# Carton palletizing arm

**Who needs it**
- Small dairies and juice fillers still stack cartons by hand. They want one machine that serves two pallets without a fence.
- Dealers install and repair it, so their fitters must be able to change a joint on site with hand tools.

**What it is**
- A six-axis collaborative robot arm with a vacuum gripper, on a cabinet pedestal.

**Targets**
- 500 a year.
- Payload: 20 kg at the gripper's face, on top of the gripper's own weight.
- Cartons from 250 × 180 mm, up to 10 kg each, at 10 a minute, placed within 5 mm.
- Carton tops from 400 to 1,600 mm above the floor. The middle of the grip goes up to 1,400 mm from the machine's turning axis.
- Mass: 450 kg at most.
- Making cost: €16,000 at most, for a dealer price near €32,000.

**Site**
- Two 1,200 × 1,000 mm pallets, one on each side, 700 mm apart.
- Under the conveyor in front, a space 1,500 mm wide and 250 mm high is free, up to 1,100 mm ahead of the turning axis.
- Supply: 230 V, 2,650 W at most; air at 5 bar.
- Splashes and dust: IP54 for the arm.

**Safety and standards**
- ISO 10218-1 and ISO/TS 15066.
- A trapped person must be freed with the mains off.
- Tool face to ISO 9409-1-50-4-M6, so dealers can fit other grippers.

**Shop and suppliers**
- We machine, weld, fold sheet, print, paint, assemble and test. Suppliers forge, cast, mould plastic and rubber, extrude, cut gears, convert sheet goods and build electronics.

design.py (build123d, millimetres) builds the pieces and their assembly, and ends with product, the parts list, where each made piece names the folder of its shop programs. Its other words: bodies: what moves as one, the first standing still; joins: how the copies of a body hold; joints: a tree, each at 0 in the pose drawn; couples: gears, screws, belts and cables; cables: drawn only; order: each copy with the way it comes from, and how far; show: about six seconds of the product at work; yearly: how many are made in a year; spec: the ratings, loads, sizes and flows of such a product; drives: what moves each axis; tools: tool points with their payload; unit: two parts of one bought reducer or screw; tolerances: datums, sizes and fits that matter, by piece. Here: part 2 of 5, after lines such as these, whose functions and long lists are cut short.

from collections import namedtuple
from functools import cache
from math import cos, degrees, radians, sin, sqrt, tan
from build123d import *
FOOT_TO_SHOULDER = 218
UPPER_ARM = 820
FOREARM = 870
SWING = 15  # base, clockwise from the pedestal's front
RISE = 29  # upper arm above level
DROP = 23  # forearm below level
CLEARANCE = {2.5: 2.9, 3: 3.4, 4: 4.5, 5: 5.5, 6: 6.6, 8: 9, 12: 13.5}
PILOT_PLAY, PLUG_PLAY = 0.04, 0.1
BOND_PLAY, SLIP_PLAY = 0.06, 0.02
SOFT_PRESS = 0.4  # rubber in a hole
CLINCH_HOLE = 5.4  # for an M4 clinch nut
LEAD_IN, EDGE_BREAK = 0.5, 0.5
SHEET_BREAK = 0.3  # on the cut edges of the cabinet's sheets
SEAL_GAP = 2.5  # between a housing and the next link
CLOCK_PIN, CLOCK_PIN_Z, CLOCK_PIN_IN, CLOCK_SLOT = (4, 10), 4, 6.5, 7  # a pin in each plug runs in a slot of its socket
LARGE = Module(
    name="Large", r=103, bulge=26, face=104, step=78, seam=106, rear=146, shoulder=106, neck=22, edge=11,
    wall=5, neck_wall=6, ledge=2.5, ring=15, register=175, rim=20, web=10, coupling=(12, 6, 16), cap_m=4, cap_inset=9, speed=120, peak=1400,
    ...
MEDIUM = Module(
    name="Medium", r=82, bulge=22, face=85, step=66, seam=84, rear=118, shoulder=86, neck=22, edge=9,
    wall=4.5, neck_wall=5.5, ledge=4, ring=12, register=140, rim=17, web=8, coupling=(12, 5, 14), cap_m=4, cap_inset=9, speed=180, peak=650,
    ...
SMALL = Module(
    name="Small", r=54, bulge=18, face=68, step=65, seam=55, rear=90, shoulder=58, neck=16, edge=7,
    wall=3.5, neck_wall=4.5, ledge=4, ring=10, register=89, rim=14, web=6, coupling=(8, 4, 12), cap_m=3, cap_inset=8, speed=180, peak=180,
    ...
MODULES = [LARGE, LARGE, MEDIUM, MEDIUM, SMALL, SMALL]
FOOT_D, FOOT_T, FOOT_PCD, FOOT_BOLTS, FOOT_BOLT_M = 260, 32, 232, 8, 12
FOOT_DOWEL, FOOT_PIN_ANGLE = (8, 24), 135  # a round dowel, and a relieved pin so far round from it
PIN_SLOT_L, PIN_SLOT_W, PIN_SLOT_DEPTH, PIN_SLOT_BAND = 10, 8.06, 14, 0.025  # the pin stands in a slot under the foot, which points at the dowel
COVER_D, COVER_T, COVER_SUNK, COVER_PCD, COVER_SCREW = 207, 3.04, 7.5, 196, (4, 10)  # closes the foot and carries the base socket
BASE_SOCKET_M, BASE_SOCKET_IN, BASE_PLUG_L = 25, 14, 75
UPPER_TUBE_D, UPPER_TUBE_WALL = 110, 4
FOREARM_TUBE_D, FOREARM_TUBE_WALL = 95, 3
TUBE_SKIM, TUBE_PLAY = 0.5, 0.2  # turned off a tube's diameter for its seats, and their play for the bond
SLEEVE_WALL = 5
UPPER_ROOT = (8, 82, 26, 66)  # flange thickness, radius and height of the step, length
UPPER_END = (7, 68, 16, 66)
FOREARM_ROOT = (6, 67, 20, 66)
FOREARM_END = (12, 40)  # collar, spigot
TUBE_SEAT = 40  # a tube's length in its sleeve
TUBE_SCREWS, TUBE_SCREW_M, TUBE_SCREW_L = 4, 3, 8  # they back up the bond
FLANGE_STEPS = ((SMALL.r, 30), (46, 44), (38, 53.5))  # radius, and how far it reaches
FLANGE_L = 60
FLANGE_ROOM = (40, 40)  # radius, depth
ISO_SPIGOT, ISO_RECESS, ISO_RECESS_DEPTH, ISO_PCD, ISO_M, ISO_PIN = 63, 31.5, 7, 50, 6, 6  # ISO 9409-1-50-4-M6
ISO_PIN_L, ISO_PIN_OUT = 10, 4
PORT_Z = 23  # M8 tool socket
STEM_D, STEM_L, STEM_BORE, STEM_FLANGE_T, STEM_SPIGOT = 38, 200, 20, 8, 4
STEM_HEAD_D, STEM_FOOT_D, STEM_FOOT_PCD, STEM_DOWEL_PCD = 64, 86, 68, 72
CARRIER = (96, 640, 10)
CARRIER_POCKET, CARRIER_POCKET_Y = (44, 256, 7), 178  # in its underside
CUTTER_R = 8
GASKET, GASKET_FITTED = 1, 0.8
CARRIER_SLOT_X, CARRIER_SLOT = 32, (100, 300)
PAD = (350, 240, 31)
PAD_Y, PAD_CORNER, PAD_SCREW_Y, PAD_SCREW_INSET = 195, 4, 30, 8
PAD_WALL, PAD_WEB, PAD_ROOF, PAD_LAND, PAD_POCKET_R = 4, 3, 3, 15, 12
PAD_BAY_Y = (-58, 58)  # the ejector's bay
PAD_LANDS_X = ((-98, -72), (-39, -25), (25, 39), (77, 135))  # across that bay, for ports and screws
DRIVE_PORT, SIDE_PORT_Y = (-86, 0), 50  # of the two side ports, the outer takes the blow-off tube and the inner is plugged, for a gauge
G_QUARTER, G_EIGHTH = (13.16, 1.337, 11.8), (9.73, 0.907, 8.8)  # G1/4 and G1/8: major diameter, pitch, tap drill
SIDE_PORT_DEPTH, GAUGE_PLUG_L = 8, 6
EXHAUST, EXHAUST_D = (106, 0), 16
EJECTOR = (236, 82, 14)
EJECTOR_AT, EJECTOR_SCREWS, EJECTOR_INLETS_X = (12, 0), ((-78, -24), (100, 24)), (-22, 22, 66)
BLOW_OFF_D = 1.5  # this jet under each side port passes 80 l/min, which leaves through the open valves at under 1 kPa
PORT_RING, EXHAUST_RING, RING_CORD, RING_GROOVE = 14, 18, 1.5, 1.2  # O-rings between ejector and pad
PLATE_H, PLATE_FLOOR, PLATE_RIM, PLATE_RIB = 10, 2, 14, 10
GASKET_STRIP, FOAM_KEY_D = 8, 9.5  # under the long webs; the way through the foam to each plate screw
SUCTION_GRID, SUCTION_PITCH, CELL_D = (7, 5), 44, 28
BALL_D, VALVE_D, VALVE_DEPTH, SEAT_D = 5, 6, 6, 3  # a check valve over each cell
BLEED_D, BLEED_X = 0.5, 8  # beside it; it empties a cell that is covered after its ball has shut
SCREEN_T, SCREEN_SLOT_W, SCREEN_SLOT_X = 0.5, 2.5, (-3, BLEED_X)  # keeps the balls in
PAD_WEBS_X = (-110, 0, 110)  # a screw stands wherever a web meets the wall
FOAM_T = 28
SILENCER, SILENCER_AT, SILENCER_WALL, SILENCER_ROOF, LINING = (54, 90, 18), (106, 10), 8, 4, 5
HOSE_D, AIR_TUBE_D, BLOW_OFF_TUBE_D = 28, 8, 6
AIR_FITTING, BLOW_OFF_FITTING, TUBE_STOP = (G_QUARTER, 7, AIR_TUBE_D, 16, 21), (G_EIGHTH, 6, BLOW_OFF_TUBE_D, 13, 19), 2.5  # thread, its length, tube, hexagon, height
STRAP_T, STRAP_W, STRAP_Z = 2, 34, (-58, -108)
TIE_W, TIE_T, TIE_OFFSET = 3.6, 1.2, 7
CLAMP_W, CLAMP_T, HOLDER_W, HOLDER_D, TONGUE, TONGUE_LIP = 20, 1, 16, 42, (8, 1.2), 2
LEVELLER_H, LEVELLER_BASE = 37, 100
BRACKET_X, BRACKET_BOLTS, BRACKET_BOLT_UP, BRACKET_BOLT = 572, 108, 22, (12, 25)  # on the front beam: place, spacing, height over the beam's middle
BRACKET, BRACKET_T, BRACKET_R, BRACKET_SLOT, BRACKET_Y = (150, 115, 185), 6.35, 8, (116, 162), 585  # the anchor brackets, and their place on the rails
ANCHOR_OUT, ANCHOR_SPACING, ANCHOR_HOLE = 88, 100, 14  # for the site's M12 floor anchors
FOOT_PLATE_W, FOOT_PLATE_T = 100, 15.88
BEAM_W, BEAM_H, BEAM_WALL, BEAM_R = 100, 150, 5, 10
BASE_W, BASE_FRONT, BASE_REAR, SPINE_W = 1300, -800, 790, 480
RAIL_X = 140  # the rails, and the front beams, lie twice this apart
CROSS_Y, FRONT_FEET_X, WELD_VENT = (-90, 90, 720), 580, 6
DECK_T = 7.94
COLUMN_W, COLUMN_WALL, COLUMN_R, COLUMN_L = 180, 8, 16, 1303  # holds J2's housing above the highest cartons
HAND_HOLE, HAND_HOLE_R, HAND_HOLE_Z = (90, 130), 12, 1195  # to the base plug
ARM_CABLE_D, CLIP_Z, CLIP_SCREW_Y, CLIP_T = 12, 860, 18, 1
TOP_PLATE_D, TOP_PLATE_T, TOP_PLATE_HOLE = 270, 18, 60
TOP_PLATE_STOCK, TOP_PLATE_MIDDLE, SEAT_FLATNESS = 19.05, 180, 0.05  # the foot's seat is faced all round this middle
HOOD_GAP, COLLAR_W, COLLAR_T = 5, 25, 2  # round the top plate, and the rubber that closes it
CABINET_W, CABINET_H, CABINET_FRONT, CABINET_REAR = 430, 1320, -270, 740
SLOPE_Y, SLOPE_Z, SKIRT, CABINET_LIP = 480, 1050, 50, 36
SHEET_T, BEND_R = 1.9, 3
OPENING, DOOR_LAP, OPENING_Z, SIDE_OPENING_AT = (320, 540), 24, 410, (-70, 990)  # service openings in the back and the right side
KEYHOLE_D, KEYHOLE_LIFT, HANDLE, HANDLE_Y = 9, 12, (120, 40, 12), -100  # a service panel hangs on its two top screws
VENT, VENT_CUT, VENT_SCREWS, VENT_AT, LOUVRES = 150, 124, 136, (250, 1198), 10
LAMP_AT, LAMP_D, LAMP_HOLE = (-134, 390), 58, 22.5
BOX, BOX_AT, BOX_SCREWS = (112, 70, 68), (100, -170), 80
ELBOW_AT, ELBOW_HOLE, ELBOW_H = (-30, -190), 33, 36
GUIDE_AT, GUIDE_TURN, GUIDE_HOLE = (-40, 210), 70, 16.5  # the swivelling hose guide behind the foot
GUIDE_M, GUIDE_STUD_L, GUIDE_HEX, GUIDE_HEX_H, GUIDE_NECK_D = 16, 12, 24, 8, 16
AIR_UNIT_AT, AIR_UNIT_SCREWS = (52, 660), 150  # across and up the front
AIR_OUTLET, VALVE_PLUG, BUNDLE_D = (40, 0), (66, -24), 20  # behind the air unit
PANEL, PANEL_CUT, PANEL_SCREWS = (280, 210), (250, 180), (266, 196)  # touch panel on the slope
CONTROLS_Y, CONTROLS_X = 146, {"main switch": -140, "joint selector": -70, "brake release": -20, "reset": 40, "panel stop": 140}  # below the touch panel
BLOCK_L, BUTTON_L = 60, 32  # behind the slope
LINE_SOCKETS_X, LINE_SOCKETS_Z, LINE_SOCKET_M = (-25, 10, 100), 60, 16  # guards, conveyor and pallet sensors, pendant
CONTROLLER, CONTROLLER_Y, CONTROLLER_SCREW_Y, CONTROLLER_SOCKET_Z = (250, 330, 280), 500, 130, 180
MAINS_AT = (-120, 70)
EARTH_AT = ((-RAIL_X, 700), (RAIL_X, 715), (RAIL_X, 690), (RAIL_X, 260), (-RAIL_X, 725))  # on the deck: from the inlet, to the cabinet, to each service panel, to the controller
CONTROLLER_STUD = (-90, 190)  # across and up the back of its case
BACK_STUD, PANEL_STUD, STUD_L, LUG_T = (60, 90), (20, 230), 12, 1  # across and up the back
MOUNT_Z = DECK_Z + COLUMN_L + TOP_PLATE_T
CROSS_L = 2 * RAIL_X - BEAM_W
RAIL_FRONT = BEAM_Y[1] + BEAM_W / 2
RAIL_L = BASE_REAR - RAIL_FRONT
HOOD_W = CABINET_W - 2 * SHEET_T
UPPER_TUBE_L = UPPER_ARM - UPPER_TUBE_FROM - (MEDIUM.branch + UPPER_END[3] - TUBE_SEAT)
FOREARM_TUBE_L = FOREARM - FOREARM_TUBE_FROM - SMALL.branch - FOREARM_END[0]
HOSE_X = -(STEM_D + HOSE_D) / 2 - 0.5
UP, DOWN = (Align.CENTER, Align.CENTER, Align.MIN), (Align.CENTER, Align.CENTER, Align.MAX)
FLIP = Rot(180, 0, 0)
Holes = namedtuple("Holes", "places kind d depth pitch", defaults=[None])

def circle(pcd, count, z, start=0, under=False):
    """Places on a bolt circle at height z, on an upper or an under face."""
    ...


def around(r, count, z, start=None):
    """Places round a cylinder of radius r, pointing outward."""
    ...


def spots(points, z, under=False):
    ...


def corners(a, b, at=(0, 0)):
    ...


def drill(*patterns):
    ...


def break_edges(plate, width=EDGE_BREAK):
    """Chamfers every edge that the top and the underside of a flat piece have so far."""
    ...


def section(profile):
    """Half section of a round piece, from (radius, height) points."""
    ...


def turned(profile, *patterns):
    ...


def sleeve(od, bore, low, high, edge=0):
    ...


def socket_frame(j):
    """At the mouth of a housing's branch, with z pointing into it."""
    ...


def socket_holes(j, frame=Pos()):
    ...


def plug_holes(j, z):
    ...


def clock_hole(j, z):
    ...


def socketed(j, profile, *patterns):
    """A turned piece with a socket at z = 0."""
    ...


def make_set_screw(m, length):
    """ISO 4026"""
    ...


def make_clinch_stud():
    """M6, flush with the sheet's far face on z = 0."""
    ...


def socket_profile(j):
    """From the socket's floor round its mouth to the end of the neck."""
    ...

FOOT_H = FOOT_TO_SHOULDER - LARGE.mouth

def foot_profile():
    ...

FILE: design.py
def foot_bolts(z, under=False):
    return circle(FOOT_PCD, FOOT_BOLTS, z, 180 / FOOT_BOLTS, under)


def foot_holes():
    dowels = circle(FOOT_PCD, 1, FOOT_H) + circle(FOOT_PCD, 1, FOOT_H, FOOT_PIN_ANGLE)
    return (Holes(foot_bolts(FOOT_H), "clear", CLEARANCE[FOOT_BOLT_M], FOOT_T), Holes(dowels, "reamed", FOOT_DOWEL[0] + SLIP_PLAY, FOOT_T),
            Holes(circle(COVER_PCD, 4, FOOT_H - COVER_SUNK), "tapped", COVER_SCREW[0], 8), socket_holes(LARGE))


PIN_SLOT_AT = circle(FOOT_PCD, 1, FOOT_H, FOOT_PIN_ANGLE)[0] * Rot(0, 0, 90 - FOOT_PIN_ANGLE / 2)


def pin_slot():
    with BuildSketch(Plane(PIN_SLOT_AT)) as slot:
        SlotOverall(PIN_SLOT_L, PIN_SLOT_W)
    return slot.sketch


def make_foot():
    with BuildPart() as foot:
        add(socketed(LARGE, foot_profile(), *foot_holes()))
        extrude(pin_slot(), amount=-PIN_SLOT_DEPTH, mode=Mode.SUBTRACT)
    return foot.part


def make_base_cover():
    with BuildPart() as cover:
        with BuildSketch():
            Circle(COVER_D / 2)
            Circle(BASE_SOCKET_M / 2 + 0.25, mode=Mode.SUBTRACT)
            with PolarLocations(COVER_PCD / 2, 4):
                Circle(CLEARANCE[COVER_SCREW[0]] / 2, mode=Mode.SUBTRACT)
        extrude(amount=COVER_T)
    return cover.part


def make_base_socket():
    """Panel connector with an M27 coupling thread"""
    neck = BASE_SOCKET_M / 2
    return turned([(0, -BASE_SOCKET_IN), (neck, -BASE_SOCKET_IN, 0.6), (neck, 0), (16, 0), (16, 3), (13.5, 3), (13.5, 22, 0.6), (11, 22), (11, 6), (0, 6)])


def make_base_plug():
    """Drawn as it sits on its socket"""
    return turned([(0, 6), (10.9, 6, 0.6), (10.9, 22), (13.5, 22), (13.5, 10), (17, 10, 1), (17, 32, 1), (14, 32), (14, BASE_PLUG_L, 4), (0, BASE_PLUG_L)])


def seat_r(tube_d):
    return (tube_d - TUBE_SKIM) / 2


def tube_seat(tube_d, wall, end, way):
    """The turned end of a tube, from its bore to its drawn outside; way is +1 at the lower end."""
    shoulder = end + way * (TUBE_SEAT + 1)
    return [(tube_d / 2 - wall, end), (seat_r(tube_d), end, LEAD_IN), (seat_r(tube_d), shoulder), (tube_d / 2, shoulder)]


def sleeve_r(tube_d):
    return tube_d / 2 + SLEEVE_WALL


def plug_profile(j):
    """From the hollow of a plug round its tip to the collar that lies under the band."""
    plug, tip, collar = j.socket_r - PLUG_PLAY / 2, LEAD_IN - j.neck, j.neck_r - 0.3
    return [(j.socket_r - j.rim, tip, LEAD_IN), (plug, tip, LEAD_IN), (plug, 0), (collar, 0), (collar, SEAL_GAP)]


def sleeve_profile(j, sizes, tube_d, wall, z, gap=0):
    """Flange, step and sleeve of a tube fitting, from the flange's rim to the stop in its bore."""
    flange, step_r, step, length = sizes
    rim, outer, seat, stop = j.r - 0.5, sleeve_r(tube_d), seat_r(tube_d) + TUBE_PLAY / 2, z + length - TUBE_SEAT
    return [(rim, z + gap), (rim, z + flange, 1.5), (step_r, z + flange), (step_r, z + step, 3), (outer + 3, z + step), (outer, z + step + 3),
            (outer, z + length, 1), (seat, z + length, LEAD_IN), (seat, stop), (tube_d / 2 - wall, stop)]


def sleeve_holes(sizes, tube_d, z):
    return Holes(around(sleeve_r(tube_d), TUBE_SCREWS, z + sizes[3] - TUBE_SEAT / 2), "sunk", TUBE_SCREW_M, SLEEVE_WALL + 1)


def upper_fitting_profile(j, sizes):
    dish, bore = j.socket_r - j.rim, UPPER_TUBE_D / 2 - UPPER_TUBE_WALL
    return plug_profile(j) + sleeve_profile(j, sizes, UPPER_TUBE_D, UPPER_TUBE_WALL, 0, SEAL_GAP) + [(bore, sizes[2] - 8), (dish, sizes[2] - 10)]


def upper_fitting_holes(j, sizes):
    return plug_holes(j, -j.neck / 2), sleeve_holes(sizes, UPPER_TUBE_D, 0), clock_hole(j, -CLOCK_PIN_Z)


def make_upper_arm_root():
    return turned(upper_fitting_profile(LARGE, UPPER_ROOT), *upper_fitting_holes(LARGE, UPPER_ROOT))


def make_upper_arm_end():
    return turned(upper_fitting_profile(MEDIUM, UPPER_END), *upper_fitting_holes(MEDIUM, UPPER_END))


def forearm_root_profile():
    j, bore = MEDIUM, FOREARM_TUBE_D / 2 - FOREARM_TUBE_WALL
    return socket_profile(j) + sleeve_profile(j, FOREARM_ROOT, FOREARM_TUBE_D, FOREARM_TUBE_WALL, j.neck) + [(bore, j.neck + 13), (FOREARM_ROOT[1] - 7, j.neck + 12), (FOREARM_ROOT[1] - 7, j.neck)]


def forearm_root_holes():
    return socket_holes(MEDIUM), sleeve_holes(FOREARM_ROOT, FOREARM_TUBE_D, MEDIUM.neck)


def make_forearm_root():
    return socketed(MEDIUM, forearm_root_profile(), *forearm_root_holes())


FOREARM_BORE_R = (FOREARM_TUBE_D + TUBE_SKIM) / 2 - FOREARM_TUBE_WALL
FOREARM_SPIGOT_R = FOREARM_BORE_R - TUBE_PLAY / 2


def forearm_end_profile():
    j, (collar, spigot) = SMALL, FOREARM_END
    dish, bore = j.socket_r - j.rim, FOREARM_SPIGOT_R - 6
    return plug_profile(j) + [(j.r - 1, SEAL_GAP), (j.r - 1, 4), (FOREARM_TUBE_D / 2 + 0.5, collar), (FOREARM_SPIGOT_R, collar),
                              (FOREARM_SPIGOT_R, collar + spigot, 1), (bore, collar + spigot, LEAD_IN), (bore, 5), (dish, 0)]


def forearm_end_holes():
    return (plug_holes(SMALL, -SMALL.neck / 2), Holes(around(FOREARM_SPIGOT_R, TUBE_SCREWS, FOREARM_END[0] + FOREARM_END[1] / 2), "tapped through", TUBE_SCREW_M, 7),
            clock_hole(SMALL, -CLOCK_PIN_Z))


def make_forearm_end():
    return turned(forearm_end_profile(), *forearm_end_holes())


def upper_tube_profile():
    return tube_seat(UPPER_TUBE_D, UPPER_TUBE_WALL, 0, 1) + tube_seat(UPPER_TUBE_D, UPPER_TUBE_WALL, UPPER_TUBE_L, -1)[::-1]


def upper_tube_holes():
    return [Holes(around(seat_r(UPPER_TUBE_D), TUBE_SCREWS, z), "tapped through", TUBE_SCREW_M, UPPER_TUBE_WALL + 1) for z in (TUBE_SEAT / 2, UPPER_TUBE_L - TUBE_SEAT / 2)]


def make_upper_arm_tube():
    return turned(upper_tube_profile(), *upper_tube_holes())


def forearm_tube_profile():
    """Turned for the root's sleeve, and bored for the end's spigot."""
    floor = FOREARM_TUBE_L - FOREARM_END[1] - 1
    return tube_seat(FOREARM_TUBE_D, FOREARM_TUBE_WALL, 0, 1) + [
        (FOREARM_TUBE_D / 2, FOREARM_TUBE_L), (FOREARM_BORE_R, FOREARM_TUBE_L, LEAD_IN), (FOREARM_BORE_R, floor), (FOREARM_TUBE_D / 2 - FOREARM_TUBE_WALL, floor)]


def forearm_tube_holes():
    return [Holes(around(r, TUBE_SCREWS, z), kind, TUBE_SCREW_M, FOREARM_TUBE_WALL + 1)
            for r, z, kind in ((seat_r(FOREARM_TUBE_D), TUBE_SEAT / 2, "tapped through"), (FOREARM_TUBE_D / 2, FOREARM_TUBE_L - FOREARM_END[1] / 2, "sunk"))]


def make_forearm_tube():
    return turned(forearm_tube_profile(), *forearm_tube_holes())


def tool_flange_profile():
    j, (room, depth) = SMALL, FLANGE_ROOM
    steps, low = [], j.neck
    for r, high in FLANGE_STEPS:
        steps += [(r, low), (r, high, 1)]
        low = high
    spigot, recess, floor = (ISO_SPIGOT - 0.02) / 2, (ISO_RECESS + 0.02) / 2, FLANGE_L - ISO_RECESS_DEPTH
    return socket_profile(j) + steps + [(spigot, low), (spigot, FLANGE_L, LEAD_IN), (recess, FLANGE_L, LEAD_IN), (recess, floor), (0, floor), (0, depth), (room, depth), (room, j.neck)]


PORT = around(SMALL.r, 1, PORT_Z, 270)[0]


def tool_flange_holes():
    return (Holes(circle(ISO_PCD, 4, FLANGE_L, 45), "tapped", ISO_M, 11), Holes(circle(ISO_PCD, 1, FLANGE_L), "reamed", ISO_PIN, 9),
            socket_holes(SMALL), Holes([PORT], "tapped through", 8, SMALL.r - FLANGE_ROOM[0] + 1, 1))


def make_tool_flange():
    return socketed(SMALL, tool_flange_profile(), *tool_flange_holes())


def make_tool_socket():
    """M8 panel socket for a tool's supply and signal, with its sealing cap on"""
    return turned([(0, -10), (4, -10, 0.4), (4, 0), (5.5, 0), (5.5, 3, 0.5), (4.8, 3), (4.8, 9, 0.8), (0, 9)])


# ================================================================ vacuum tool
def stem_profile():
    """The stem hangs from z = 0, the flange's face."""
    spigot, foot = (ISO_RECESS - 0.02) / 2, STEM_FLANGE_T - STEM_L
    return [(STEM_BORE / 2, STEM_SPIGOT), (spigot, STEM_SPIGOT, LEAD_IN), (spigot, 0), (STEM_HEAD_D / 2, 0, LEAD_IN), (STEM_HEAD_D / 2, -STEM_FLANGE_T), (STEM_D / 2, -STEM_FLANGE_T),
            (STEM_D / 2, foot), (STEM_FOOT_D / 2, foot), (STEM_FOOT_D / 2, -STEM_L, LEAD_IN), (STEM_BORE / 2, -STEM_L)]


def stem_holes():
    """The flange screws' holes, the pin's, the foot's with its two dowels, and a way through the foot for the key."""
    return (Holes(circle(ISO_PCD, 4, 0, 45), "clear", CLEARANCE[ISO_M], STEM_FLANGE_T), Holes(circle(ISO_PCD, 1, 0), "reamed", ISO_PIN, ISO_PIN_L / 2),
            Holes(circle(STEM_FOOT_PCD, 4, -STEM_L, under=True) + circle(ISO_PCD, 4, -STEM_L, 45, under=True), "clear", CLEARANCE[6], STEM_FLANGE_T),
            Holes(circle(STEM_DOWEL_PCD, 2, -STEM_L, 45, under=True), "reamed", ISO_PIN + 0.1, STEM_FLANGE_T))


def make_stem():
    return turned(stem_profile(), *stem_holes())


def carrier_holes():
    return (Holes(circle(STEM_FOOT_PCD, 4, CARRIER[2]), "tapped through", 6, CARRIER[2]), Holes(circle(STEM_DOWEL_PCD, 2, CARRIER[2], 45), "reamed", ISO_PIN, ISO_PIN_L - ISO_PIN_OUT))


def carrier_pockets():
    with BuildSketch() as pockets:
        with Locations((0, CARRIER_POCKET_Y), (0, -CARRIER_POCKET_Y)):
            RectangleRounded(*CARRIER_POCKET[:2], CUTTER_R)
    return pockets.sketch


def make_carrier():
    width, length, thick = CARRIER
    with BuildPart() as carrier:
        with BuildSketch():
            Rectangle(width, length)
            with Locations(*corners(2 * CARRIER_SLOT_X, sum(CARRIER_SLOT))):  # the pads are set to the cartons along these slots
                SlotCenterToCenter(CARRIER_SLOT[1] - CARRIER_SLOT[0], CLEARANCE[6], rotation=90, mode=Mode.SUBTRACT)
        extrude(amount=thick)
        extrude(carrier_pockets(), amount=CARRIER_POCKET[2], mode=Mode.SUBTRACT)
        break_edges(carrier)
        drill(*carrier_holes())
    return carrier.part


PAD_WEBS_Y = PAD_BAY_Y[0] - PAD_WEB / 2, PAD_BAY_Y[1] + PAD_WEB / 2


def pad_screws():
    """Round the pad's wall."""
    x, y = PAD[0] / 2 - PAD_SCREW_INSET, PAD[1] / 2 - PAD_SCREW_INSET
    return [(a, side * y) for a in PAD_WEBS_X for side in (1, -1)] + [(side * x, b) for b in PAD_WEBS_Y for side in (1, -1)]


def silencer_screws(at=(0, 0)):
    return [(at[0] + side * (SILENCER[0] - SILENCER_WALL) / 2, at[1]) for side in (1, -1)]


def pad_pockets():
    """The vacuum chamber: the ejector's bay, the hollows between its lands, and a row of cells on each side. Each is x0, y0, x1, y1, roof."""
    x, y = PAD[0] / 2 - PAD_WALL, PAD[1] / 2 - PAD_WALL
    low, high = PAD_BAY_Y

    def between(bars):
        edges = [-x, *[edge for bar in bars for edge in bar], x]
        return list(zip(edges[::2], edges[1::2]))
    cells = [(x0, y0, x1, y1, PAD_ROOF)
             for y0, y1 in ((-y, low - PAD_WEB), (high + PAD_WEB, y)) for x0, x1 in between([(at - PAD_WEB / 2, at + PAD_WEB / 2) for at in PAD_WEBS_X])]
    return [(-x, low, x, high, PAD_LAND)] + [(x0, low, x1, high, PAD_ROOF) for x0, x1 in between(PAD_LANDS_X)] + cells


def side_port(side):
    return DRIVE_PORT[0], side * SIDE_PORT_Y


def pad_body_holes():
    side_ports = spots([side_port(side) for side in (1, -1)], 0)
    return (Holes(spots(corners(2 * CARRIER_SLOT_X, 2 * PAD_SCREW_Y), 0), "tapped", 6, 10),
            Holes(spots([DRIVE_PORT], 0), "tapped through", G_QUARTER[0], PAD_LAND, G_QUARTER[1]),
            Holes(side_ports, "tapped", G_EIGHTH[0], SIDE_PORT_DEPTH, G_EIGHTH[1]), Holes(side_ports, "clear", BLOW_OFF_D, PAD_LAND),
            Holes(spots([EXHAUST], 0), "clear", EXHAUST_D, PAD_LAND),
            Holes(spots(silencer_screws(SILENCER_AT), 0), "tapped", 3, 8.5),
            Holes(spots(EJECTOR_SCREWS, -PAD_LAND, under=True), "tapped", 4, 7.5),
            Holes(spots(pad_screws(), -PAD[2], under=True), "tapped", 4, 11))


def make_pad_body():
    """Its top lies on z = 0. The webs brace roof and suction plate against the vacuum."""
    with BuildPart() as body:
        with BuildSketch():
            RectangleRounded(*PAD[:2], PAD_CORNER)
        extrude(amount=-PAD[2])
        chamfer(body.edges().group_by(Axis.Z)[-1], EDGE_BREAK)
        for x0, y0, x1, y1, roof in pad_pockets():
            with BuildSketch(Plane.XY.offset(-roof)):
                with Locations(((x0 + x1) / 2, (y0 + y1) / 2)):
                    RectangleRounded(x1 - x0, y1 - y0, PAD_POCKET_R)
            extrude(amount=-PAD[2], mode=Mode.SUBTRACT)
        drill(*pad_body_holes())
    return body.part


def make_pad_gasket():
    """Through its two strips the suction plate's ribs bear on the long webs."""
    with BuildSketch() as windows:
        Rectangle(PAD[0] - 2 * PLATE_RIM, PAD[1] - 2 * PLATE_RIM)
        with Locations(*[(0, y) for y in PAD_WEBS_Y]):
            Rectangle(PAD[0], GASKET_STRIP, mode=Mode.SUBTRACT)
        fillet(windows.vertices(), CUTTER_R)
    with BuildPart() as gasket:
        with BuildSketch():
            RectangleRounded(*PAD[:2], PAD_CORNER)
            add(windows.sketch, mode=Mode.SUBTRACT)
            with Locations(*pad_screws()):
                Circle(CLEARANCE[4] / 2, mode=Mode.SUBTRACT)
        extrude(amount=GASKET)
    return gasket.part


def suction_points():
    return [(p.position.X, p.position.Y) for p in GridLocations(SUCTION_PITCH, SUCTION_PITCH, *SUCTION_GRID).local_locations]


def suction_plate_holes():
    valves = spots(suction_points(), 0, under=True)
    return (Holes(spots(pad_screws(), 0, under=True), "sunk", 4, PLATE_H), Holes(valves, "blind", VALVE_D, VALVE_DEPTH), Holes(valves, "clear", SEAT_D, PLATE_H),
            Holes([Pos(BLEED_X, 0) * p for p in valves], "clear", BLEED_D, PLATE_FLOOR))


def suction_channels():
    """The channels join the chamber's cells; the ribs between them hold the valves and carry the floor."""
    with BuildSketch() as channels:
        Rectangle(PAD[0] - 2 * PLATE_RIM, PAD[1] - 2 * PLATE_RIM)
        with GridLocations(SUCTION_PITCH, 0, SUCTION_GRID[0], 1):
            Rectangle(PLATE_RIB, PAD[1], mode=Mode.SUBTRACT)
        fillet(channels.vertices(), CUTTER_R)
    return channels.sketch


def make_suction_plate():
    """Where a carton leaves a cell open, 2.5 l/min lift its ball onto the seat, and only the bleed hole leaks.
    A carton of 250 x 180 so keeps 55 kPa on 15 cells, 510 N, and one of 200 x 150 keeps 51 kPa on 9 cells, 280 N."""
    with BuildPart() as plate:
        with BuildSketch():
            RectangleRounded(*PAD[:2], PAD_CORNER)
        extrude(amount=PLATE_H)
        extrude(suction_channels().moved(Pos(0, 0, PLATE_FLOOR)), amount=PLATE_H, mode=Mode.SUBTRACT)
        drill(*suction_plate_holes())
    return plate.part


def make_valve_ball():
    with BuildPart() as ball:
        Sphere(BALL_D / 2)
    return ball.part


def make_ball_screen():
    """Each ball lies on a slot, which also leaves the bleed hole open."""
    near, far = SCREEN_SLOT_X
    with BuildPart() as screen:
        with BuildSketch():
            RectangleRounded(*PAD[:2], PAD_CORNER)
            with Locations(*[(x + (near + far) / 2, y) for x, y in suction_points()]):
                SlotCenterToCenter(far - near, SCREEN_SLOT_W, mode=Mode.SUBTRACT)
            with Locations(*pad_screws()):
                Circle(FOAM_KEY_D / 2, mode=Mode.SUBTRACT)
        extrude(amount=SCREEN_T)
    return screen.part

def make_suction_foam():
    with BuildPart() as foam:
        with BuildSketch():
            RectangleRounded(*PAD[:2], PAD_CORNER)
            with Locations(*suction_points()):
                Circle(CELL_D / 2, mode=Mode.SUBTRACT)
            with Locations(*pad_screws()):  # the plate comes off with its foam on, to reach the ejector's filter
                Circle(FOAM_KEY_D / 2, mode=Mode.SUBTRACT)
        extrude(amount=FOAM_T)
    return foam.part


def silencer_holes():
    return (Holes(spots(silencer_screws(), SILENCER[2]), "sunk", 3, SILENCER[2]),)


def silencer_room(play=0):
    """The duct in the silencer, open toward -y."""
    width, length = SILENCER[0] - 2 * SILENCER_WALL - play, SILENCER[1] - SILENCER_WALL - play
    with BuildSketch() as room:
        with Locations((0, -SILENCER[1] / 2)):
            Rectangle(width, length, align=(Align.CENTER, Align.MIN))
        fillet(room.vertices().group_by(Axis.Y)[-1], CUTTER_R)
    return room.sketch


def make_silencer_cover():
    with BuildPart() as cover:
        Box(*SILENCER, align=UP)
        extrude(silencer_room(), amount=SILENCER[2] - SILENCER_ROOF, mode=Mode.SUBTRACT)
        drill(*silencer_holes())
    return cover.part


def make_silencer_foam():
    """Lines the duct's roof; the exhaust passes under it."""
    with BuildPart() as foam:
        extrude(silencer_room(0.4), amount=LINING)
    return foam.part


def make_ejector():
    """Multi-stage ejector: the drive air runs through its nozzles to the exhaust, and draws from the chamber below"""
    length, width, thick = EJECTOR
    with BuildPart() as ejector:
        with Locations(EJECTOR_AT):
            Box(length, width, thick, align=DOWN)
        drill(Holes(spots(EJECTOR_SCREWS, 0), "clear", CLEARANCE[4], thick), Holes(spots([DRIVE_PORT, EXHAUST], 0), "clear", 10, thick - 3),
              Holes(spots([(x, 0) for x in EJECTOR_INLETS_X], -thick, under=True), "clear", 8, thick / 2))
        drill(*[Holes(spots([at], 0), "clear", ring + 2 * RING_CORD, RING_GROOVE) for at, ring in ((DRIVE_PORT, PORT_RING), (EXHAUST, EXHAUST_RING))])
        with Locations(((DRIVE_PORT[0] + EXHAUST[0]) / 2, 0, -thick / 2)):
            Cylinder(3.5, EXHAUST[0] - DRIVE_PORT[0], rotation=(0, 90, 0), mode=Mode.SUBTRACT)
    return ejector.part


def make_push_in_fitting(fitting_sizes):
    (major, *_), stud, tube, across, height = fitting_sizes
    bore, body, collet, socket = tube / 2 - 1, tube / 2 + 2.9, tube / 2 + 1.6, tube / 2 + 0.05
    with BuildPart() as fitting:
        revolve(section([(bore, -stud), (major / 2, -stud, 0.6), (major / 2, 0), (body, 0), (body, height - 2.5, 0.6), (collet, height - 2.5), (collet, height),
                         (socket, height), (socket, TUBE_STOP), (bore, TUBE_STOP)]), axis=Axis.Z)
        with BuildSketch():
            RegularPolygon(across / 2, 6, major_radius=False)
            Circle(collet, mode=Mode.SUBTRACT)
        extrude(amount=5.5)
    return fitting.part


def make_gauge_plug():
    """Headless G1/8 plug, flush with the pad's top"""
    return make_set_screw(G_EIGHTH[0], GAUGE_PLUG_L)


def make_loop(inside, thick, width):
    """A strap or tie that goes round the stem and the hose."""
    with BuildPart() as loop:
        with BuildSketch():
            for grow, mode in ((inside + thick, Mode.ADD), (inside, Mode.SUBTRACT)):
                with Locations(((HOSE_X + (STEM_D - HOSE_D) / 2 - 0.5) / 2, 0)):
                    SlotCenterToCenter(-HOSE_X - (STEM_D - HOSE_D) / 2 + 0.5, STEM_D + 2 * grow, mode=mode)
        extrude(amount=width / 2, both=True)
    return loop.part


def make_hose_strap():
    return make_loop(0, STRAP_T, STRAP_W)


def make_cable_tie():
    with BuildPart() as tie:
        add(make_loop(STRAP_T, TIE_T, TIE_W))
        with Locations((HOSE_X + 6, -STEM_D / 2 - STRAP_T - 0.5, 0)):
            Box(7, 5, 6, align=(Align.CENTER, Align.MAX, Align.CENTER))
    return tie.part


def tongue(tube_d, cover=0):
    """The section of a holder's tongue, which lies on the tube under the band."""
    with BuildSketch() as sketch:
        Rectangle(tube_d / 2 + TONGUE[1] + cover, TONGUE[0] + 2 * cover, align=(Align.MIN, Align.CENTER))
        Circle(tube_d / 2, mode=Mode.SUBTRACT)
    return sketch.sketch


def make_band_clamp(tube_d, sizes):
    """Stainless band with its T-bolt across +x."""
    r = tube_d / 2 + CLAMP_T
    with BuildPart() as clamp:
        revolve(section(sleeve(2 * r, tube_d, -CLAMP_W / 2, CLAMP_W / 2)), axis=Axis.Z)
        with Locations((r + 2, 17, 0), (r + 2, -17, 0)):
            Cylinder(5.5, CLAMP_W)
        with Locations((r + 4, 0, 0)):
            Cylinder(3, 76, rotation=(90, 0, 0))
        with BuildSketch(Plane.XZ.offset(24)):
            with Locations((r + 4, 0)):
                RegularPolygon(5, 6, major_radius=False)
        extrude(amount=13)
        for cover, mode in ((CLAMP_T, Mode.ADD), (0, Mode.SUBTRACT)):
            extrude(tongue(tube_d, cover).rotate(Axis.Z, sizes[1] - sizes[0]), amount=CLAMP_W / 2, both=True, mode=mode)
        Cylinder(tube_d / 2, CLAMP_W, mode=Mode.SUBTRACT)
    return clamp.part


def make_hose_holder(tube_d, sizes):
    """Saddle, post and swivelling hose ring; the band lies on the tongue, between saddle and lip."""
    _, _, reach, swivel = sizes
    with BuildPart() as holder:
        with BuildSketch():
            with Locations((tube_d / 2 - 4, 0)):
                Rectangle(8, 30, align=(Align.MIN, Align.CENTER))
                Rectangle(reach - tube_d / 2 - HOSE_D / 2, 12, align=(Align.MIN, Align.CENTER))
            Circle(tube_d / 2, mode=Mode.SUBTRACT)
        extrude(amount=HOLDER_W / 2, both=True)
        extrude(tongue(tube_d), amount=HOLDER_W / 2 + CLAMP_W, dir=(0, 0, 1))
        extrude(tongue(tube_d, TONGUE_LIP).moved(Pos(0, 0, HOLDER_W / 2 + CLAMP_W)), amount=TONGUE_LIP, dir=(0, 0, 1))
        with Locations(Pos(reach, 0, 0) * Rot(swivel, 0, 0)):
            Cylinder(HOLDER_D / 2, HOLDER_W + 2)
            with Locations((HOLDER_D / 2, 0, 0)):
                Box(5, HOLDER_D + 8, HOLDER_W - 4)
            Cylinder(HOSE_D / 2 + 0.6, 2 * HOLDER_W, mode=Mode.SUBTRACT)
    return holder.part


# ================================================================ pedestal
def box_tube(width, height, wall, corner, length, *patterns):
    with BuildPart() as tube:
        with BuildSketch():
            RectangleRounded(width, height, corner)
            RectangleRounded(width - 2 * wall, height - 2 * wall, corner - wall, mode=Mode.SUBTRACT)
        extrude(amount=length)
        drill(*patterns)
    return tube.part


def front_beam_holes():
    """For the anchor brackets; in the second beam they only vent it."""
    along = [BASE_W / 2 + side * BRACKET_X + k * BRACKET_BOLTS / 2 for side in (-1, 1) for k in (-1, 1)]
    return (Holes([Pos(-BEAM_W / 2, BRACKET_BOLT_UP, z) * Rot(0, -90, 0) for z in along], "clear", CLEARANCE[BRACKET_BOLT[0]], BEAM_WALL),)


def make_front_beam():
    return box_tube(BEAM_W, BEAM_H, BEAM_WALL, BEAM_R, BASE_W, *front_beam_holes())


def rail_holes():
    places = [p for k in (-1, 1) for p in around(BEAM_W / 2, 1, BRACKET_Y - RAIL_FRONT + k * BRACKET_BOLTS / 2, 0)]
    return (Holes(places, "clear", CLEARANCE[BRACKET_BOLT[0]], BEAM_WALL),)


def make_rail():
    return box_tube(BEAM_W, BEAM_H, BEAM_WALL, BEAM_R, RAIL_L, *rail_holes())


def cross_member_holes():
    """A vent, as both its ends are welded shut."""
    return (Holes(around(BEAM_W / 2, 1, CROSS_L / 2, 0), "clear", WELD_VENT, BEAM_WALL),)


def make_cross_member():
    return box_tube(BEAM_W, BEAM_H, BEAM_WALL, BEAM_R, CROSS_L, *cross_member_holes())


ON_COLUMN = Pos(COLUMN_W / 2, 0, 0) * Rot(0, 90, 0)  # on its right face, with x down
CLIP_SCREW = ON_COLUMN * Pos(-CLIP_Z, CLIP_SCREW_Y, 0)


def column_holes():
    return (Holes([CLIP_SCREW], "tapped through", 6, COLUMN_WALL),)


def hand_hole():
    with BuildSketch(Plane.YZ.offset(COLUMN_W / 2)) as hole:
        with Locations((0, HAND_HOLE_Z)):
            RectangleRounded(*HAND_HOLE, HAND_HOLE_R)
    return hole.sketch


def make_column():
    with BuildPart() as column:
        add(box_tube(COLUMN_W, COLUMN_W, COLUMN_WALL, COLUMN_R, COLUMN_L, *column_holes()))
        extrude(hand_hole(), amount=-COLUMN_WALL, mode=Mode.SUBTRACT)
    return column.part


def make_cable_clip():
    """P-clip, with its screw hole at the origin and the cable along x."""
    r = ARM_CABLE_D / 2
    with BuildPart() as clip:
        with BuildSketch(Plane.YZ):
            with Locations((-CLIP_SCREW_Y, 0)):
                Rectangle(CLIP_SCREW_Y + 7, 2 * CLIP_T, align=Align.MIN)
            with Locations((-CLIP_SCREW_Y, r + CLIP_T)):
                Circle(r + CLIP_T)
                Circle(r, mode=Mode.SUBTRACT)
        extrude(amount=7.5, both=True)
        drill(Holes([Pos(0, 0, 2 * CLIP_T)], "clear", CLEARANCE[6], 2 * CLIP_T))
    return clip.part


def foot_dowels(z):
    return circle(FOOT_PCD, 1, z, 90) + circle(FOOT_PCD, 1, z, 90 - FOOT_PIN_ANGLE)


def top_plate_holes():
    return Holes(foot_bolts(TOP_PLATE_T), "tapped through", FOOT_BOLT_M, TOP_PLATE_T), Holes(foot_dowels(TOP_PLATE_T), "reamed", FOOT_DOWEL[0], FOOT_DOWEL[1] / 2)


def make_top_plate():
    """The foot's seat is faced after the plate is welded to the column, and stays bare of coat."""
    hole, middle, rim = TOP_PLATE_HOLE / 2, TOP_PLATE_MIDDLE / 2, TOP_PLATE_D / 2
    return turned([(hole, 0), (rim, 0), (rim, TOP_PLATE_T, EDGE_BREAK), (middle, TOP_PLATE_T), (middle, TOP_PLATE_STOCK), (hole, TOP_PLATE_STOCK)], *top_plate_holes())


def foot_plate_holes(feet):
    return (Holes(spots([(side * feet[1] / 2, 0) for side in (1, -1)], FOOT_PLATE_T), "tapped through", 16, FOOT_PLATE_T),)


def make_foot_plate(feet):
    with BuildPart() as plate:
        with BuildSketch():
            RectangleRounded(feet[0], FOOT_PLATE_W, 8)
        extrude(amount=FOOT_PLATE_T)
        break_edges(plate)
        drill(*foot_plate_holes(feet))
    return plate.part


LIP_SCREWS = [(side * RAIL_X, y) for y in (CABINET_FRONT - CABINET_LIP + 14, CABINET_REAR + CABINET_LIP - 14) for side in (1, -1)]
CONTROLLER_SCREWS = corners(2 * RAIL_X, 2 * CONTROLLER_SCREW_Y, (0, CONTROLLER_Y))


def deck_holes():
    return (Holes(spots(LIP_SCREWS + CONTROLLER_SCREWS + list(EARTH_AT), DECK_T), "tapped through", 6, DECK_T),)


def make_deck():
    with BuildPart() as deck:
        with BuildSketch() as plan:
            with Locations((0, BASE_FRONT)):
                Rectangle(BASE_W, RAIL_FRONT - BASE_FRONT, align=(Align.CENTER, Align.MIN))
                Rectangle(SPINE_W, BASE_REAR - BASE_FRONT, align=(Align.CENTER, Align.MIN))
            fillet(plan.vertices(), 10)
        extrude(amount=DECK_T)
        break_edges(deck)
        drill(*deck_holes())
    return deck.part


def make_tube_plug():
    """Its ribs are drawn as one skirt, squeezed to the tube's bore"""
    with BuildPart() as plug:
        with BuildSketch():
            RectangleRounded(BEAM_W, BEAM_H, BEAM_R)
        extrude(amount=5)
        with BuildSketch():
            RectangleRounded(BEAM_W - 2 * BEAM_WALL, BEAM_H - 2 * BEAM_WALL, BEAM_R - BEAM_WALL)
            RectangleRounded(BEAM_W - 2 * BEAM_WALL - 6, BEAM_H - 2 * BEAM_WALL - 6, 2, mode=Mode.SUBTRACT)
        extrude(amount=-12)
    return plug.part


def make_levelling_foot():
    """M16 x 100 with its lock nut; the floor is on z = 0."""
    with BuildPart() as foot:
        revolve(section([(0, 0), (LEVELLER_BASE / 2, 0), (LEVELLER_BASE / 2, 6, 1), (26, 6), (16, 20), (8, 22), (8, LEVELLER_H + 100, 1), (0, LEVELLER_H + 100)]), axis=Axis.Z)
        with BuildSketch(Plane.XY.offset(LEVELLER_H)):
            RegularPolygon(12, 6, major_radius=False)
        extrude(amount=-9)
    return foot.part


BRACKET_LINE = [(-BRACKET[1], BRACKET_T / 2), (-BRACKET_T / 2, BRACKET_T / 2), (-BRACKET_T / 2, BRACKET[2])]


def make_anchor_bracket():
    """Its back lies on y = 0. The anchors are drilled through its foot, clear of the deck; the slots take up the levelling."""
    low, high = BRACKET_SLOT
    with BuildPart() as bracket:
        extrude(folded(BRACKET_LINE, BRACKET_T, BRACKET_R), amount=BRACKET[0] / 2, both=True)
        with BuildSketch(Plane.XZ):
            with Locations(*[(side * BRACKET_BOLTS / 2, (low + high) / 2) for side in (1, -1)]):
                SlotCenterToCenter(high - low, CLEARANCE[BRACKET_BOLT[0]], rotation=90)
        extrude(amount=BRACKET_T, mode=Mode.SUBTRACT)
        drill(Holes(spots([(side * ANCHOR_SPACING / 2, -ANCHOR_OUT) for side in (1, -1)], BRACKET_T), "clear", ANCHOR_HOLE, BRACKET_T))
    return bracket.part


# The cabinet's pieces stand on the deck, z = 0. Its sheets are drawn by their middle lines, as (y, z).
HALF = SHEET_T / 2
HOOD_LINE = [(CABINET_FRONT - CABINET_LIP, HALF), (CABINET_FRONT + HALF, HALF), (CABINET_FRONT + HALF, CABINET_H - HALF), (SLOPE_Y, CABINET_H - HALF),
             (CABINET_REAR - HALF, SLOPE_Z), (CABINET_REAR - HALF, SLOPE_Z - SKIRT)]
BACK_LINE = [(CABINET_REAR + CABINET_LIP, HALF), (CABINET_REAR - HALF, HALF), (CABINET_REAR - HALF, SLOPE_Z - SKIRT)]


def panel_frame(a, b):
    """In the middle of a sheet's face between two corners of its line, with z pointing out of the cabinet."""
    along = Vector(0, b[0] - a[0], b[1] - a[1]).normalized()
    middle = Vector(0, a[0] + b[0], a[1] + b[1]) / 2
    out = Vector(1, 0, 0).cross(along)
    return Location(Plane(middle + out * HALF, (1, 0, 0), out))


def on_back(x, z):
    """On the cabinet's back, with z pointing out and y down."""
    return Pos(x, CABINET_REAR, z) * Rot(-90, 0, 0)


ON_TOP = Pos(0, 0, CABINET_H)
ON_FRONT = Pos(AIR_UNIT_AT[0], CABINET_FRONT, AIR_UNIT_AT[1]) * Rot(90, 0, 0)
ON_SLOPE = panel_frame(*HOOD_LINE[3:5])
ON_OPENING = on_back(0, OPENING_Z)
ON_SIDE_OPENING = Location(Plane((CABINET_W / 2, *SIDE_OPENING_AT), (0, -1, 0), (1, 0, 0)))
ON_MAINS = on_back(*MAINS_AT)
ON_LINE_SOCKETS = [on_back(x, LINE_SOCKETS_Z) for x in LINE_SOCKETS_X]
ON_CONTROLS = {name: ON_SLOPE * Pos(x, CONTROLS_Y) for name, x in CONTROLS_X.items()}
BOX_FEET = [(side * BOX_SCREWS / 2, 0) for side in (1, -1)]
AIR_UNIT_EARS = [(side * AIR_UNIT_SCREWS / 2, 55) for side in (1, -1)]
DOOR_SCREWS = [(side * (OPENING[0] + DOOR_LAP) / 2, k * OPENING[1] / 2) for side in (1, -1) for k in (-0.9, 0, 0.9)]


def folded(line, thick=SHEET_T, radius=BEND_R):
    """The section of a bent sheet."""
    with BuildSketch(Plane.YZ) as sketch:
        with BuildLine():
            FilletPolyline(*line, radius=radius + thick / 2)
        trace(line_width=thick)
    return sketch.sketch


def break_lip(sheet):
    """The lip that lies on the deck stands outside the cabinet: its cut edge is broken with a brush before folding."""
    faces = sheet.faces().filter_by(Plane.XY).sort_by(Axis.Z)
    tip = faces[1].edges().filter_by(Axis.X).sort_by(lambda edge: abs(edge.center().Y))[-1]
    chamfer(tip, SHEET_BREAK)


def hood_holes():
    places = [ON_FRONT * p for p in spots(AIR_UNIT_EARS, 0)] + [ON_SLOPE * p for p in spots(corners(*PANEL_SCREWS), 0)]
    return (Holes(places, "clear", CLINCH_HOLE, SHEET_T),)


def make_hood():
    with BuildPart() as hood:
        extrude(folded(HOOD_LINE), amount=HOOD_W / 2, both=True)
        break_lip(hood)
        cut = lambda places, d: drill(Holes(places, "clear", d, SHEET_T))
        cut([ON_TOP], TOP_PLATE_D + 2 * HOOD_GAP)
        cut([ON_TOP * Pos(*LAMP_AT), *ON_CONTROLS.values()], LAMP_HOLE)
        cut([ON_TOP * Pos(*ELBOW_AT)], ELBOW_HOLE)
        cut([ON_TOP * Pos(*GUIDE_AT)], GUIDE_HOLE)
        cut([ON_TOP * Pos(*BOX_AT), ON_FRONT * Pos(*VALVE_PLUG)], 16)
        cut([ON_FRONT * Pos(*AIR_OUTLET)], BUNDLE_D + 6)
        cut([ON_TOP * Pos(*BOX_AT) * p for p in spots(BOX_FEET, 0)], CLEARANCE[4])
        cut(spots(LIP_SCREWS[:2], SHEET_T), CLEARANCE[6] + 1)
        with BuildSketch(Plane(ON_SLOPE)):
            RectangleRounded(*PANEL_CUT, 3)
        extrude(amount=-SHEET_T, mode=Mode.SUBTRACT)
        drill(*hood_holes())
    return hood.part


def make_column_collar():
    return turned(sleeve(TOP_PLATE_D + 2 * COLLAR_W, TOP_PLATE_D - 1, 0, COLLAR_T))


def back_holes():
    return Holes([ON_OPENING * p for p in spots(DOOR_SCREWS, 0)], "clear", CLINCH_HOLE, SHEET_T), Holes([on_back(*BACK_STUD)], "clear", 6, SHEET_T)


def make_cabinet_back():
    with BuildPart() as back:
        extrude(folded(BACK_LINE), amount=HOOD_W / 2, both=True)
        break_lip(back)
        with BuildSketch(Plane(ON_OPENING)):
            RectangleRounded(*OPENING, 10)
        extrude(amount=-SHEET_T, mode=Mode.SUBTRACT)
        drill(Holes(spots(LIP_SCREWS[2:], SHEET_T), "clear", CLEARANCE[6] + 1, SHEET_T), Holes([ON_MAINS], "clear", 20.5, SHEET_T),
              Holes(ON_LINE_SOCKETS, "clear", LINE_SOCKET_M + 0.5, SHEET_T), *back_holes())
    return back.part


def side_holes():
    return (Holes(spots(corners(VENT_SCREWS, VENT_SCREWS, VENT_AT), SHEET_T), "clear", CLINCH_HOLE, SHEET_T),)


def side_plan():
    """Drawn flat: its x is the cabinet's y, and its y the height."""
    with BuildSketch() as plan:
        Polygon((CABINET_FRONT, 0), (CABINET_REAR, 0), (CABINET_REAR, SLOPE_Z + 0.4), (SLOPE_Y + 0.4, CABINET_H), (CABINET_FRONT, CABINET_H), align=None)
        fillet(plan.vertices().filter_by(lambda v: v.Y > 1), BEND_R + SHEET_T)
        with Locations(VENT_AT):
            RectangleRounded(VENT_CUT, VENT_CUT, 3, mode=Mode.SUBTRACT)
    return plan.sketch


def make_cabinet_side():
    with BuildPart() as side:
        extrude(side_plan(), amount=SHEET_T)
        break_edges(side, SHEET_BREAK)
        drill(*side_holes())
    return side.part


def access_side_holes():
    return (Holes([Pos(*SIDE_OPENING_AT) * p for p in spots(DOOR_SCREWS, SHEET_T)], "clear", CLINCH_HOLE, SHEET_T),)


def make_access_side():
    """The right side, whose opening reaches the base plug and what sits on the cabinet's front and top."""
    with BuildPart() as side:
        with BuildSketch():
            add(side_plan())
            with Locations(SIDE_OPENING_AT):
                RectangleRounded(*OPENING, 10, mode=Mode.SUBTRACT)
        extrude(amount=SHEET_T)
        break_edges(side, SHEET_BREAK)
        drill(*side_holes(), *access_side_holes())
    return side.part


PANEL_STUD_AT = Pos(PANEL_STUD[0], OPENING_Z - PANEL_STUD[1])
HANDLE_FEET = [(side * HANDLE[0] / 2, HANDLE_Y) for side in (1, -1)]


def service_panel_holes():
    return (Holes([PANEL_STUD_AT * Pos(0, 0, SHEET_T)], "clear", 6, SHEET_T),)


def make_service_panel():
    with BuildPart() as panel:
        with BuildSketch():
            RectangleRounded(OPENING[0] + 2 * DOOR_LAP, OPENING[1] + 2 * DOOR_LAP, 8)
        extrude(amount=SHEET_T)
        break_edges(panel, SHEET_BREAK)
        with BuildSketch():
            with Locations(*DOOR_SCREWS, *HANDLE_FEET):
                Circle(2.75)
            with Locations(*[(x, y + KEYHOLE_LIFT) for x, y in DOOR_SCREWS if y < 0]):  # its y points down
                Circle(KEYHOLE_D / 2)
                Rectangle(4.5, KEYHOLE_LIFT, align=(Align.CENTER, Align.MAX))
        extrude(amount=SHEET_T, mode=Mode.SUBTRACT)
        drill(*service_panel_holes())
    return panel.part


def handle_holes():
    return Holes(spots([(x, 0) for x, _ in HANDLE_FEET], 0, under=True), "tapped through", 5, 12)


def make_handle():
    span, height, rod = HANDLE
    with BuildPart() as handle:
        with BuildLine(Plane.XZ):
            FilletPolyline((-span / 2, 0), (-span / 2, height - rod / 2), (span / 2, height - rod / 2), (span / 2, 0), radius=rod + 2)
        with BuildSketch():
            with Locations((-span / 2, 0)):
                Circle(rod / 2)
        sweep()
        drill(handle_holes())
    return handle.part


def make_filter_fan():
    with BuildPart() as fan:
        with BuildSketch():
            RectangleRounded(VENT, VENT, 4)
        extrude(amount=9)
        Box(VENT_CUT - 4, VENT_CUT - 4, 45, align=DOWN)
        Cylinder(VENT_CUT / 2 - 6, 45, align=DOWN, mode=Mode.SUBTRACT)
        with Locations((0, 0, 4.5)):
            with GridLocations(1, (VENT - 24) / LOUVRES, 1, LOUVRES):
                Box(VENT - 28, 6, 18, rotation=(35, 0, 0), mode=Mode.SUBTRACT)
        drill(Holes(spots(corners(VENT_SCREWS, VENT_SCREWS), 9), "sunk", 4, 9))
    return fan.part


def make_dome_lamp():
    r = LAMP_D / 2
    with BuildPart() as lamp:
        with BuildSketch(Plane.XZ):
            with BuildLine():
                Polyline((0, r + 10), (0, -22), (11, -22), (11, 0), (r, 0), (r, 10))
                RadiusArc((r, 10), (0, r + 10), -r)
            make_face()
        revolve(axis=Axis.Z)
    return lamp.part


def make_lock_nut(thread):
    with BuildPart() as nut:
        with BuildSketch():
            RegularPolygon(thread / 2 + 4, 6, major_radius=False)
            Circle(thread / 2, mode=Mode.SUBTRACT)
        extrude(amount=-5)
    return nut.part


def make_push_button():
    """For a hole of 22"""
    return turned([(0, -BUTTON_L), (11, -BUTTON_L, 0.6), (11, 0), (14, 0), (14, 3, 1), (9.5, 3), (9.5, 4, 0.5), (0, 4)])


def make_panel_stop():
    return turned([(0, -14), (11, -14, 0.6), (11, 0), (15, 0), (15, 10), (11, 10), (11, 18), (20, 20), (20, 32, 4), (0, 32)])


def make_switch_handle():
    """Its grip takes padlocks."""
    with BuildPart() as handle:
        with BuildSketch():
            RectangleRounded(64, 64, 5)
        extrude(amount=5)
        revolve(section([(0, -14), (11, -14, 0.6), (11, 0), (27, 0), (27, 18, 2), (0, 18)]), axis=Axis.Z)
        Box(12, 52, 34, align=UP)
        with Locations((0, 18, 26)):
            Cylinder(4, 12, rotation=(0, 90, 0), mode=Mode.SUBTRACT)
    return handle.part


def make_selector_knob():
    with BuildPart() as knob:
        revolve(section([(0, -14), (11, -14, 0.6), (11, 0), (15, 0), (15, 8, 1), (0, 8)]), axis=Axis.Z)
        Box(7, 26, 22, align=UP)
    return knob.part


def make_contact_block():
    """Screws onto its operator from behind the sheet."""
    with BuildPart() as block:
        Cylinder(15, 14, align=DOWN)
        with Locations((0, 0, -14)):
            Cylinder(21, BLOCK_L - 14, align=DOWN)
        Cylinder(11, 13, align=DOWN, mode=Mode.SUBTRACT)
    return block.part


def make_line_socket():
    """M12 panel socket"""
    neck = LINE_SOCKET_M / 2
    return turned([(0, -14), (neck, -14, 0.6), (neck, 0), (10, 0), (10, 3, 0.5), (7.5, 3), (7.5, 13, 0.5), (6, 13), (6, 4), (0, 4)])


def make_grommet():
    """In a hole of 16, with its inner lip on z = 0."""
    return turned([(3, 0), (10, 0), (10, 1.5), (8 + SOFT_PRESS / 2, 1.5), (8 + SOFT_PRESS / 2, 1.5 + SHEET_T), (3, 1.5 + SHEET_T)])


def make_mains_inlet():
    """Round panel inlet, M20 x 1.5"""
    return turned([(0, -22), (10, -22, 0.6), (10, 0), (14, 0), (14, 4, 0.6), (12, 4), (12, 18, 0.6), (9.5, 18), (9.5, 4), (0, 4)])


def make_earth_lug():
    with BuildPart() as lug:
        with BuildSketch():
            with Locations((0, 4)):
                SlotCenterToCenter(8, 12, rotation=90)
            Circle(3.2, mode=Mode.SUBTRACT)
        extrude(amount=LUG_T)
        with Locations((0, 14, 2.5)):
            Cylinder(2.5, 10, rotation=(90, 0, 0))
    return lug.part


def make_hose_elbow():
    """M32 elbow for the hose, which leaves toward -x."""
    with BuildPart() as elbow:
        revolve(section([(0, -12), (16, -12, 0.6), (16, 0), (22, 0), (22, 6), (19, 6), (19, ELBOW_H + 19, 6), (0, ELBOW_H + 19)]), axis=Axis.Z)
        with BuildSketch(Plane.YZ):
            with Locations((0, ELBOW_H)):
                Circle(18)
        extrude(amount=-45)
        with Locations((0, 0, -12)):
            Cylinder(12, ELBOW_H + 24, align=UP, mode=Mode.SUBTRACT)
        with BuildSketch(Plane.YZ):
            with Locations((0, ELBOW_H)):
                Circle(HOSE_D / 2 + 0.3)
        extrude(amount=-45, mode=Mode.SUBTRACT)
    return elbow.part


def make_guide_swivel():
    """The fixed part of the hose guide, with its M16 x 1.5 stud."""
    with BuildPart() as swivel:
        with BuildSketch():
            RegularPolygon(GUIDE_HEX / 2, 6, major_radius=False)
        extrude(amount=GUIDE_HEX_H)
        revolve(section([(0, -GUIDE_STUD_L), (GUIDE_M / 2, -GUIDE_STUD_L, LEAD_IN), (GUIDE_M / 2, 0), (0, 0)]), axis=Axis.Z)
    return swivel.part


def make_guide_clip():
    """Turns on the swivel, and latches shut on the hose, which runs along x at the elbow's height."""
    with BuildPart() as clip:
        with BuildSketch(Plane.XY.offset(GUIDE_HEX_H)):
            Circle(GUIDE_NECK_D / 2)
        extrude(amount=ELBOW_H - GUIDE_HEX_H)
        with Locations(Pos(0, 0, ELBOW_H) * Rot(0, 90, 0)):
            Cylinder(HOLDER_D / 2, HOLDER_W + 2)
            Box(8, HOLDER_D + 8, HOLDER_W - 4)  # hinge and latch
            Cylinder((HOSE_D - SOFT_PRESS) / 2, 2 * HOLDER_W, mode=Mode.SUBTRACT)
    return clip.part


def box_holes():
    return Holes(spots(BOX_FEET, 0, under=True), "tapped through", 4, 10)


BOX_FACE = Pos(-22, -BOX[1] / 2, BOX[2] / 2) * Rot(90, 0, 0)


def make_stop_box():
    with BuildPart() as box:
        with BuildSketch(Plane.XZ):
            with Locations((0, BOX[2] / 2)):
                RectangleRounded(BOX[0], BOX[2], 4)
        extrude(amount=BOX[1] / 2, both=True)
        with BuildSketch(Plane.XZ.offset(BOX[1] / 2)):  # screws of its lid
            with Locations(*corners(BOX[0] - 14, BOX[2] - 14, (0, BOX[2] / 2))):
                Circle(3.5)
        extrude(amount=2)
        drill(box_holes(), Holes([FLIP], "clear", 16, 30))
    return box.part


def make_stop_bezel():
    with BuildPart() as bezel:
        with BuildSketch():
            RectangleRounded(46, 40, 3)
        extrude(amount=8)
    return bezel.part


def make_stop_button():
    return turned([(0, 0), (7, 0), (7, 5), (11, 5), (11, 13, 2), (0, 13)])


AIR_INLET = Holes([Pos(-75, 0, 31) * Rot(0, -90, 0)], "tapped through", G_QUARTER[0], 9, G_QUARTER[1])


def make_air_unit():
    """Filter regulator and the pads' valves on one bracket; x across, y up, z out of the cabinet."""
    with BuildPart() as unit:
        with BuildSketch():
            with Locations((0, 20)):
                RectangleRounded(AIR_UNIT_SCREWS + 16, 90, 4)
        extrude(amount=3)
        with Locations((-38, 0, 3)):
            Box(54, 70, 56, align=UP)
        with Locations((38, 0, 3)):
            Box(76, 74, 50, align=UP)
        with Locations((0, 0, 31)):
            Cylinder(9, 150, rotation=(0, 90, 0))
        with Locations((-38, -75, 31)):
            Cylinder(20, 80, rotation=(90, 0, 0))
        with Locations((-38, 5, 59)):
            Cylinder(19, 14, align=UP)
        with Locations((-38, 5, 73)):  # the gauge's dial and hand
            Cylinder(16.5, 2, align=DOWN, mode=Mode.SUBTRACT)
        with Locations(Pos(-38, 5, 71) * Rot(0, 0, -30)):
            Cylinder(2.5, 1, align=UP)
            Box(1.5, 14, 1, align=(Align.CENTER, Align.MIN, Align.MIN))
        with Locations((40, 44, 28)):
            Cylinder(8, 14, rotation=(90, 0, 0))
        drill(AIR_INLET, Holes(spots(AIR_UNIT_EARS, 3), "clear", CLEARANCE[4], 3), Holes(spots([AIR_OUTLET], 0, under=True), "clear", BUNDLE_D + 2, 20))
    return unit.part


def make_regulator_knob():
    with BuildPart() as knob:
        revolve(section([(0, 0), (19, 0), (19, 56, 3), (0, 56)]), axis=Axis.Z)
        with Locations((0, 0, 24)):
            with PolarLocations(19, 12):
                Box(2, 3, 32, align=UP, mode=Mode.SUBTRACT)
    return knob.part


def make_touch_panel():
    with BuildPart() as panel:
        with BuildSketch():
            RectangleRounded(*PANEL, 6)
        extrude(amount=7)
        Box(PANEL_CUT[0] - 4, PANEL_CUT[1] - 4, 36, align=DOWN)
        with Locations((0, 0, 7)):
            Box(PANEL[0] - 56, PANEL[1] - 56, 1, align=DOWN, mode=Mode.SUBTRACT)
        drill(Holes(spots(corners(*PANEL_SCREWS), 7), "sunk", 4, 7))
    return panel.part


CONTROLLER_SOCKET = Pos(0, -CONTROLLER[1] / 2, CONTROLLER_SOCKET_Z) * Rot(90, 0, 0)
CONTROLLER_EARTH = Pos(CONTROLLER_STUD[0], CONTROLLER[1] / 2, CONTROLLER_STUD[1]) * Rot(-90, 0, 0)


def make_controller():
    width, depth, height = CONTROLLER
    with BuildPart() as controller:
        Box(width, depth, height, align=UP)
        Box(2 * RAIL_X + 24, depth, 3, align=UP)
        with Locations((width / 2, 0, height / 2), (-width / 2, 0, height / 2)):
            with GridLocations(1, 20, 1, 12):
                Box(6, 8, height * 0.6, mode=Mode.SUBTRACT)
        with Locations(CONTROLLER_SOCKET):
            Cylinder(15, 30, align=UP)
        with Locations(CONTROLLER_EARTH):
            add(make_clinch_stud())
        drill(Holes(spots(corners(2 * RAIL_X, 2 * CONTROLLER_SCREW_Y), 3), "clear", CLEARANCE[6], 3))
    return controller.part


# ================================================================ where everything stands
Z = Vector(0, 0, 1)
AHEAD = Vector(-sin(radians(SWING)), -cos(radians(SWING)), 0)
ACROSS = Z.cross(AHEAD)
ALONG_UPPER = AHEAD * cos(radians(RISE)) + Z * sin(radians(RISE))
ALONG_FOREARM = AHEAD * cos(radians(DROP)) - Z * sin(radians(DROP))
ORIGINS = [Z * (MOUNT_Z + FOOT_TO_SHOULDER)]
for link in (ACROSS * LARGE.offset, ALONG_UPPER * UPPER_ARM, -ACROSS * MEDIUM.offset, ALONG_FOREARM * FOREARM, ACROSS * SMALL.offset):
    ORIGINS.append(ORIGINS[-1] + link)
BRANCHES = [ACROSS, ALONG_UPPER, -ALONG_UPPER, ACROSS, -ALONG_FOREARM, -ACROSS]
AXES = [-Z, -ACROSS, -ACROSS, ALONG_FOREARM, ACROSS, -Z]
FRAMES = [Location(Plane(o, x, z)) for o, x, z in zip(ORIGINS, BRANCHES, AXES)]

BRANCH_SOCKETS = [frame * socket_frame(j) for frame, j in zip(FRAMES, MODULES)]
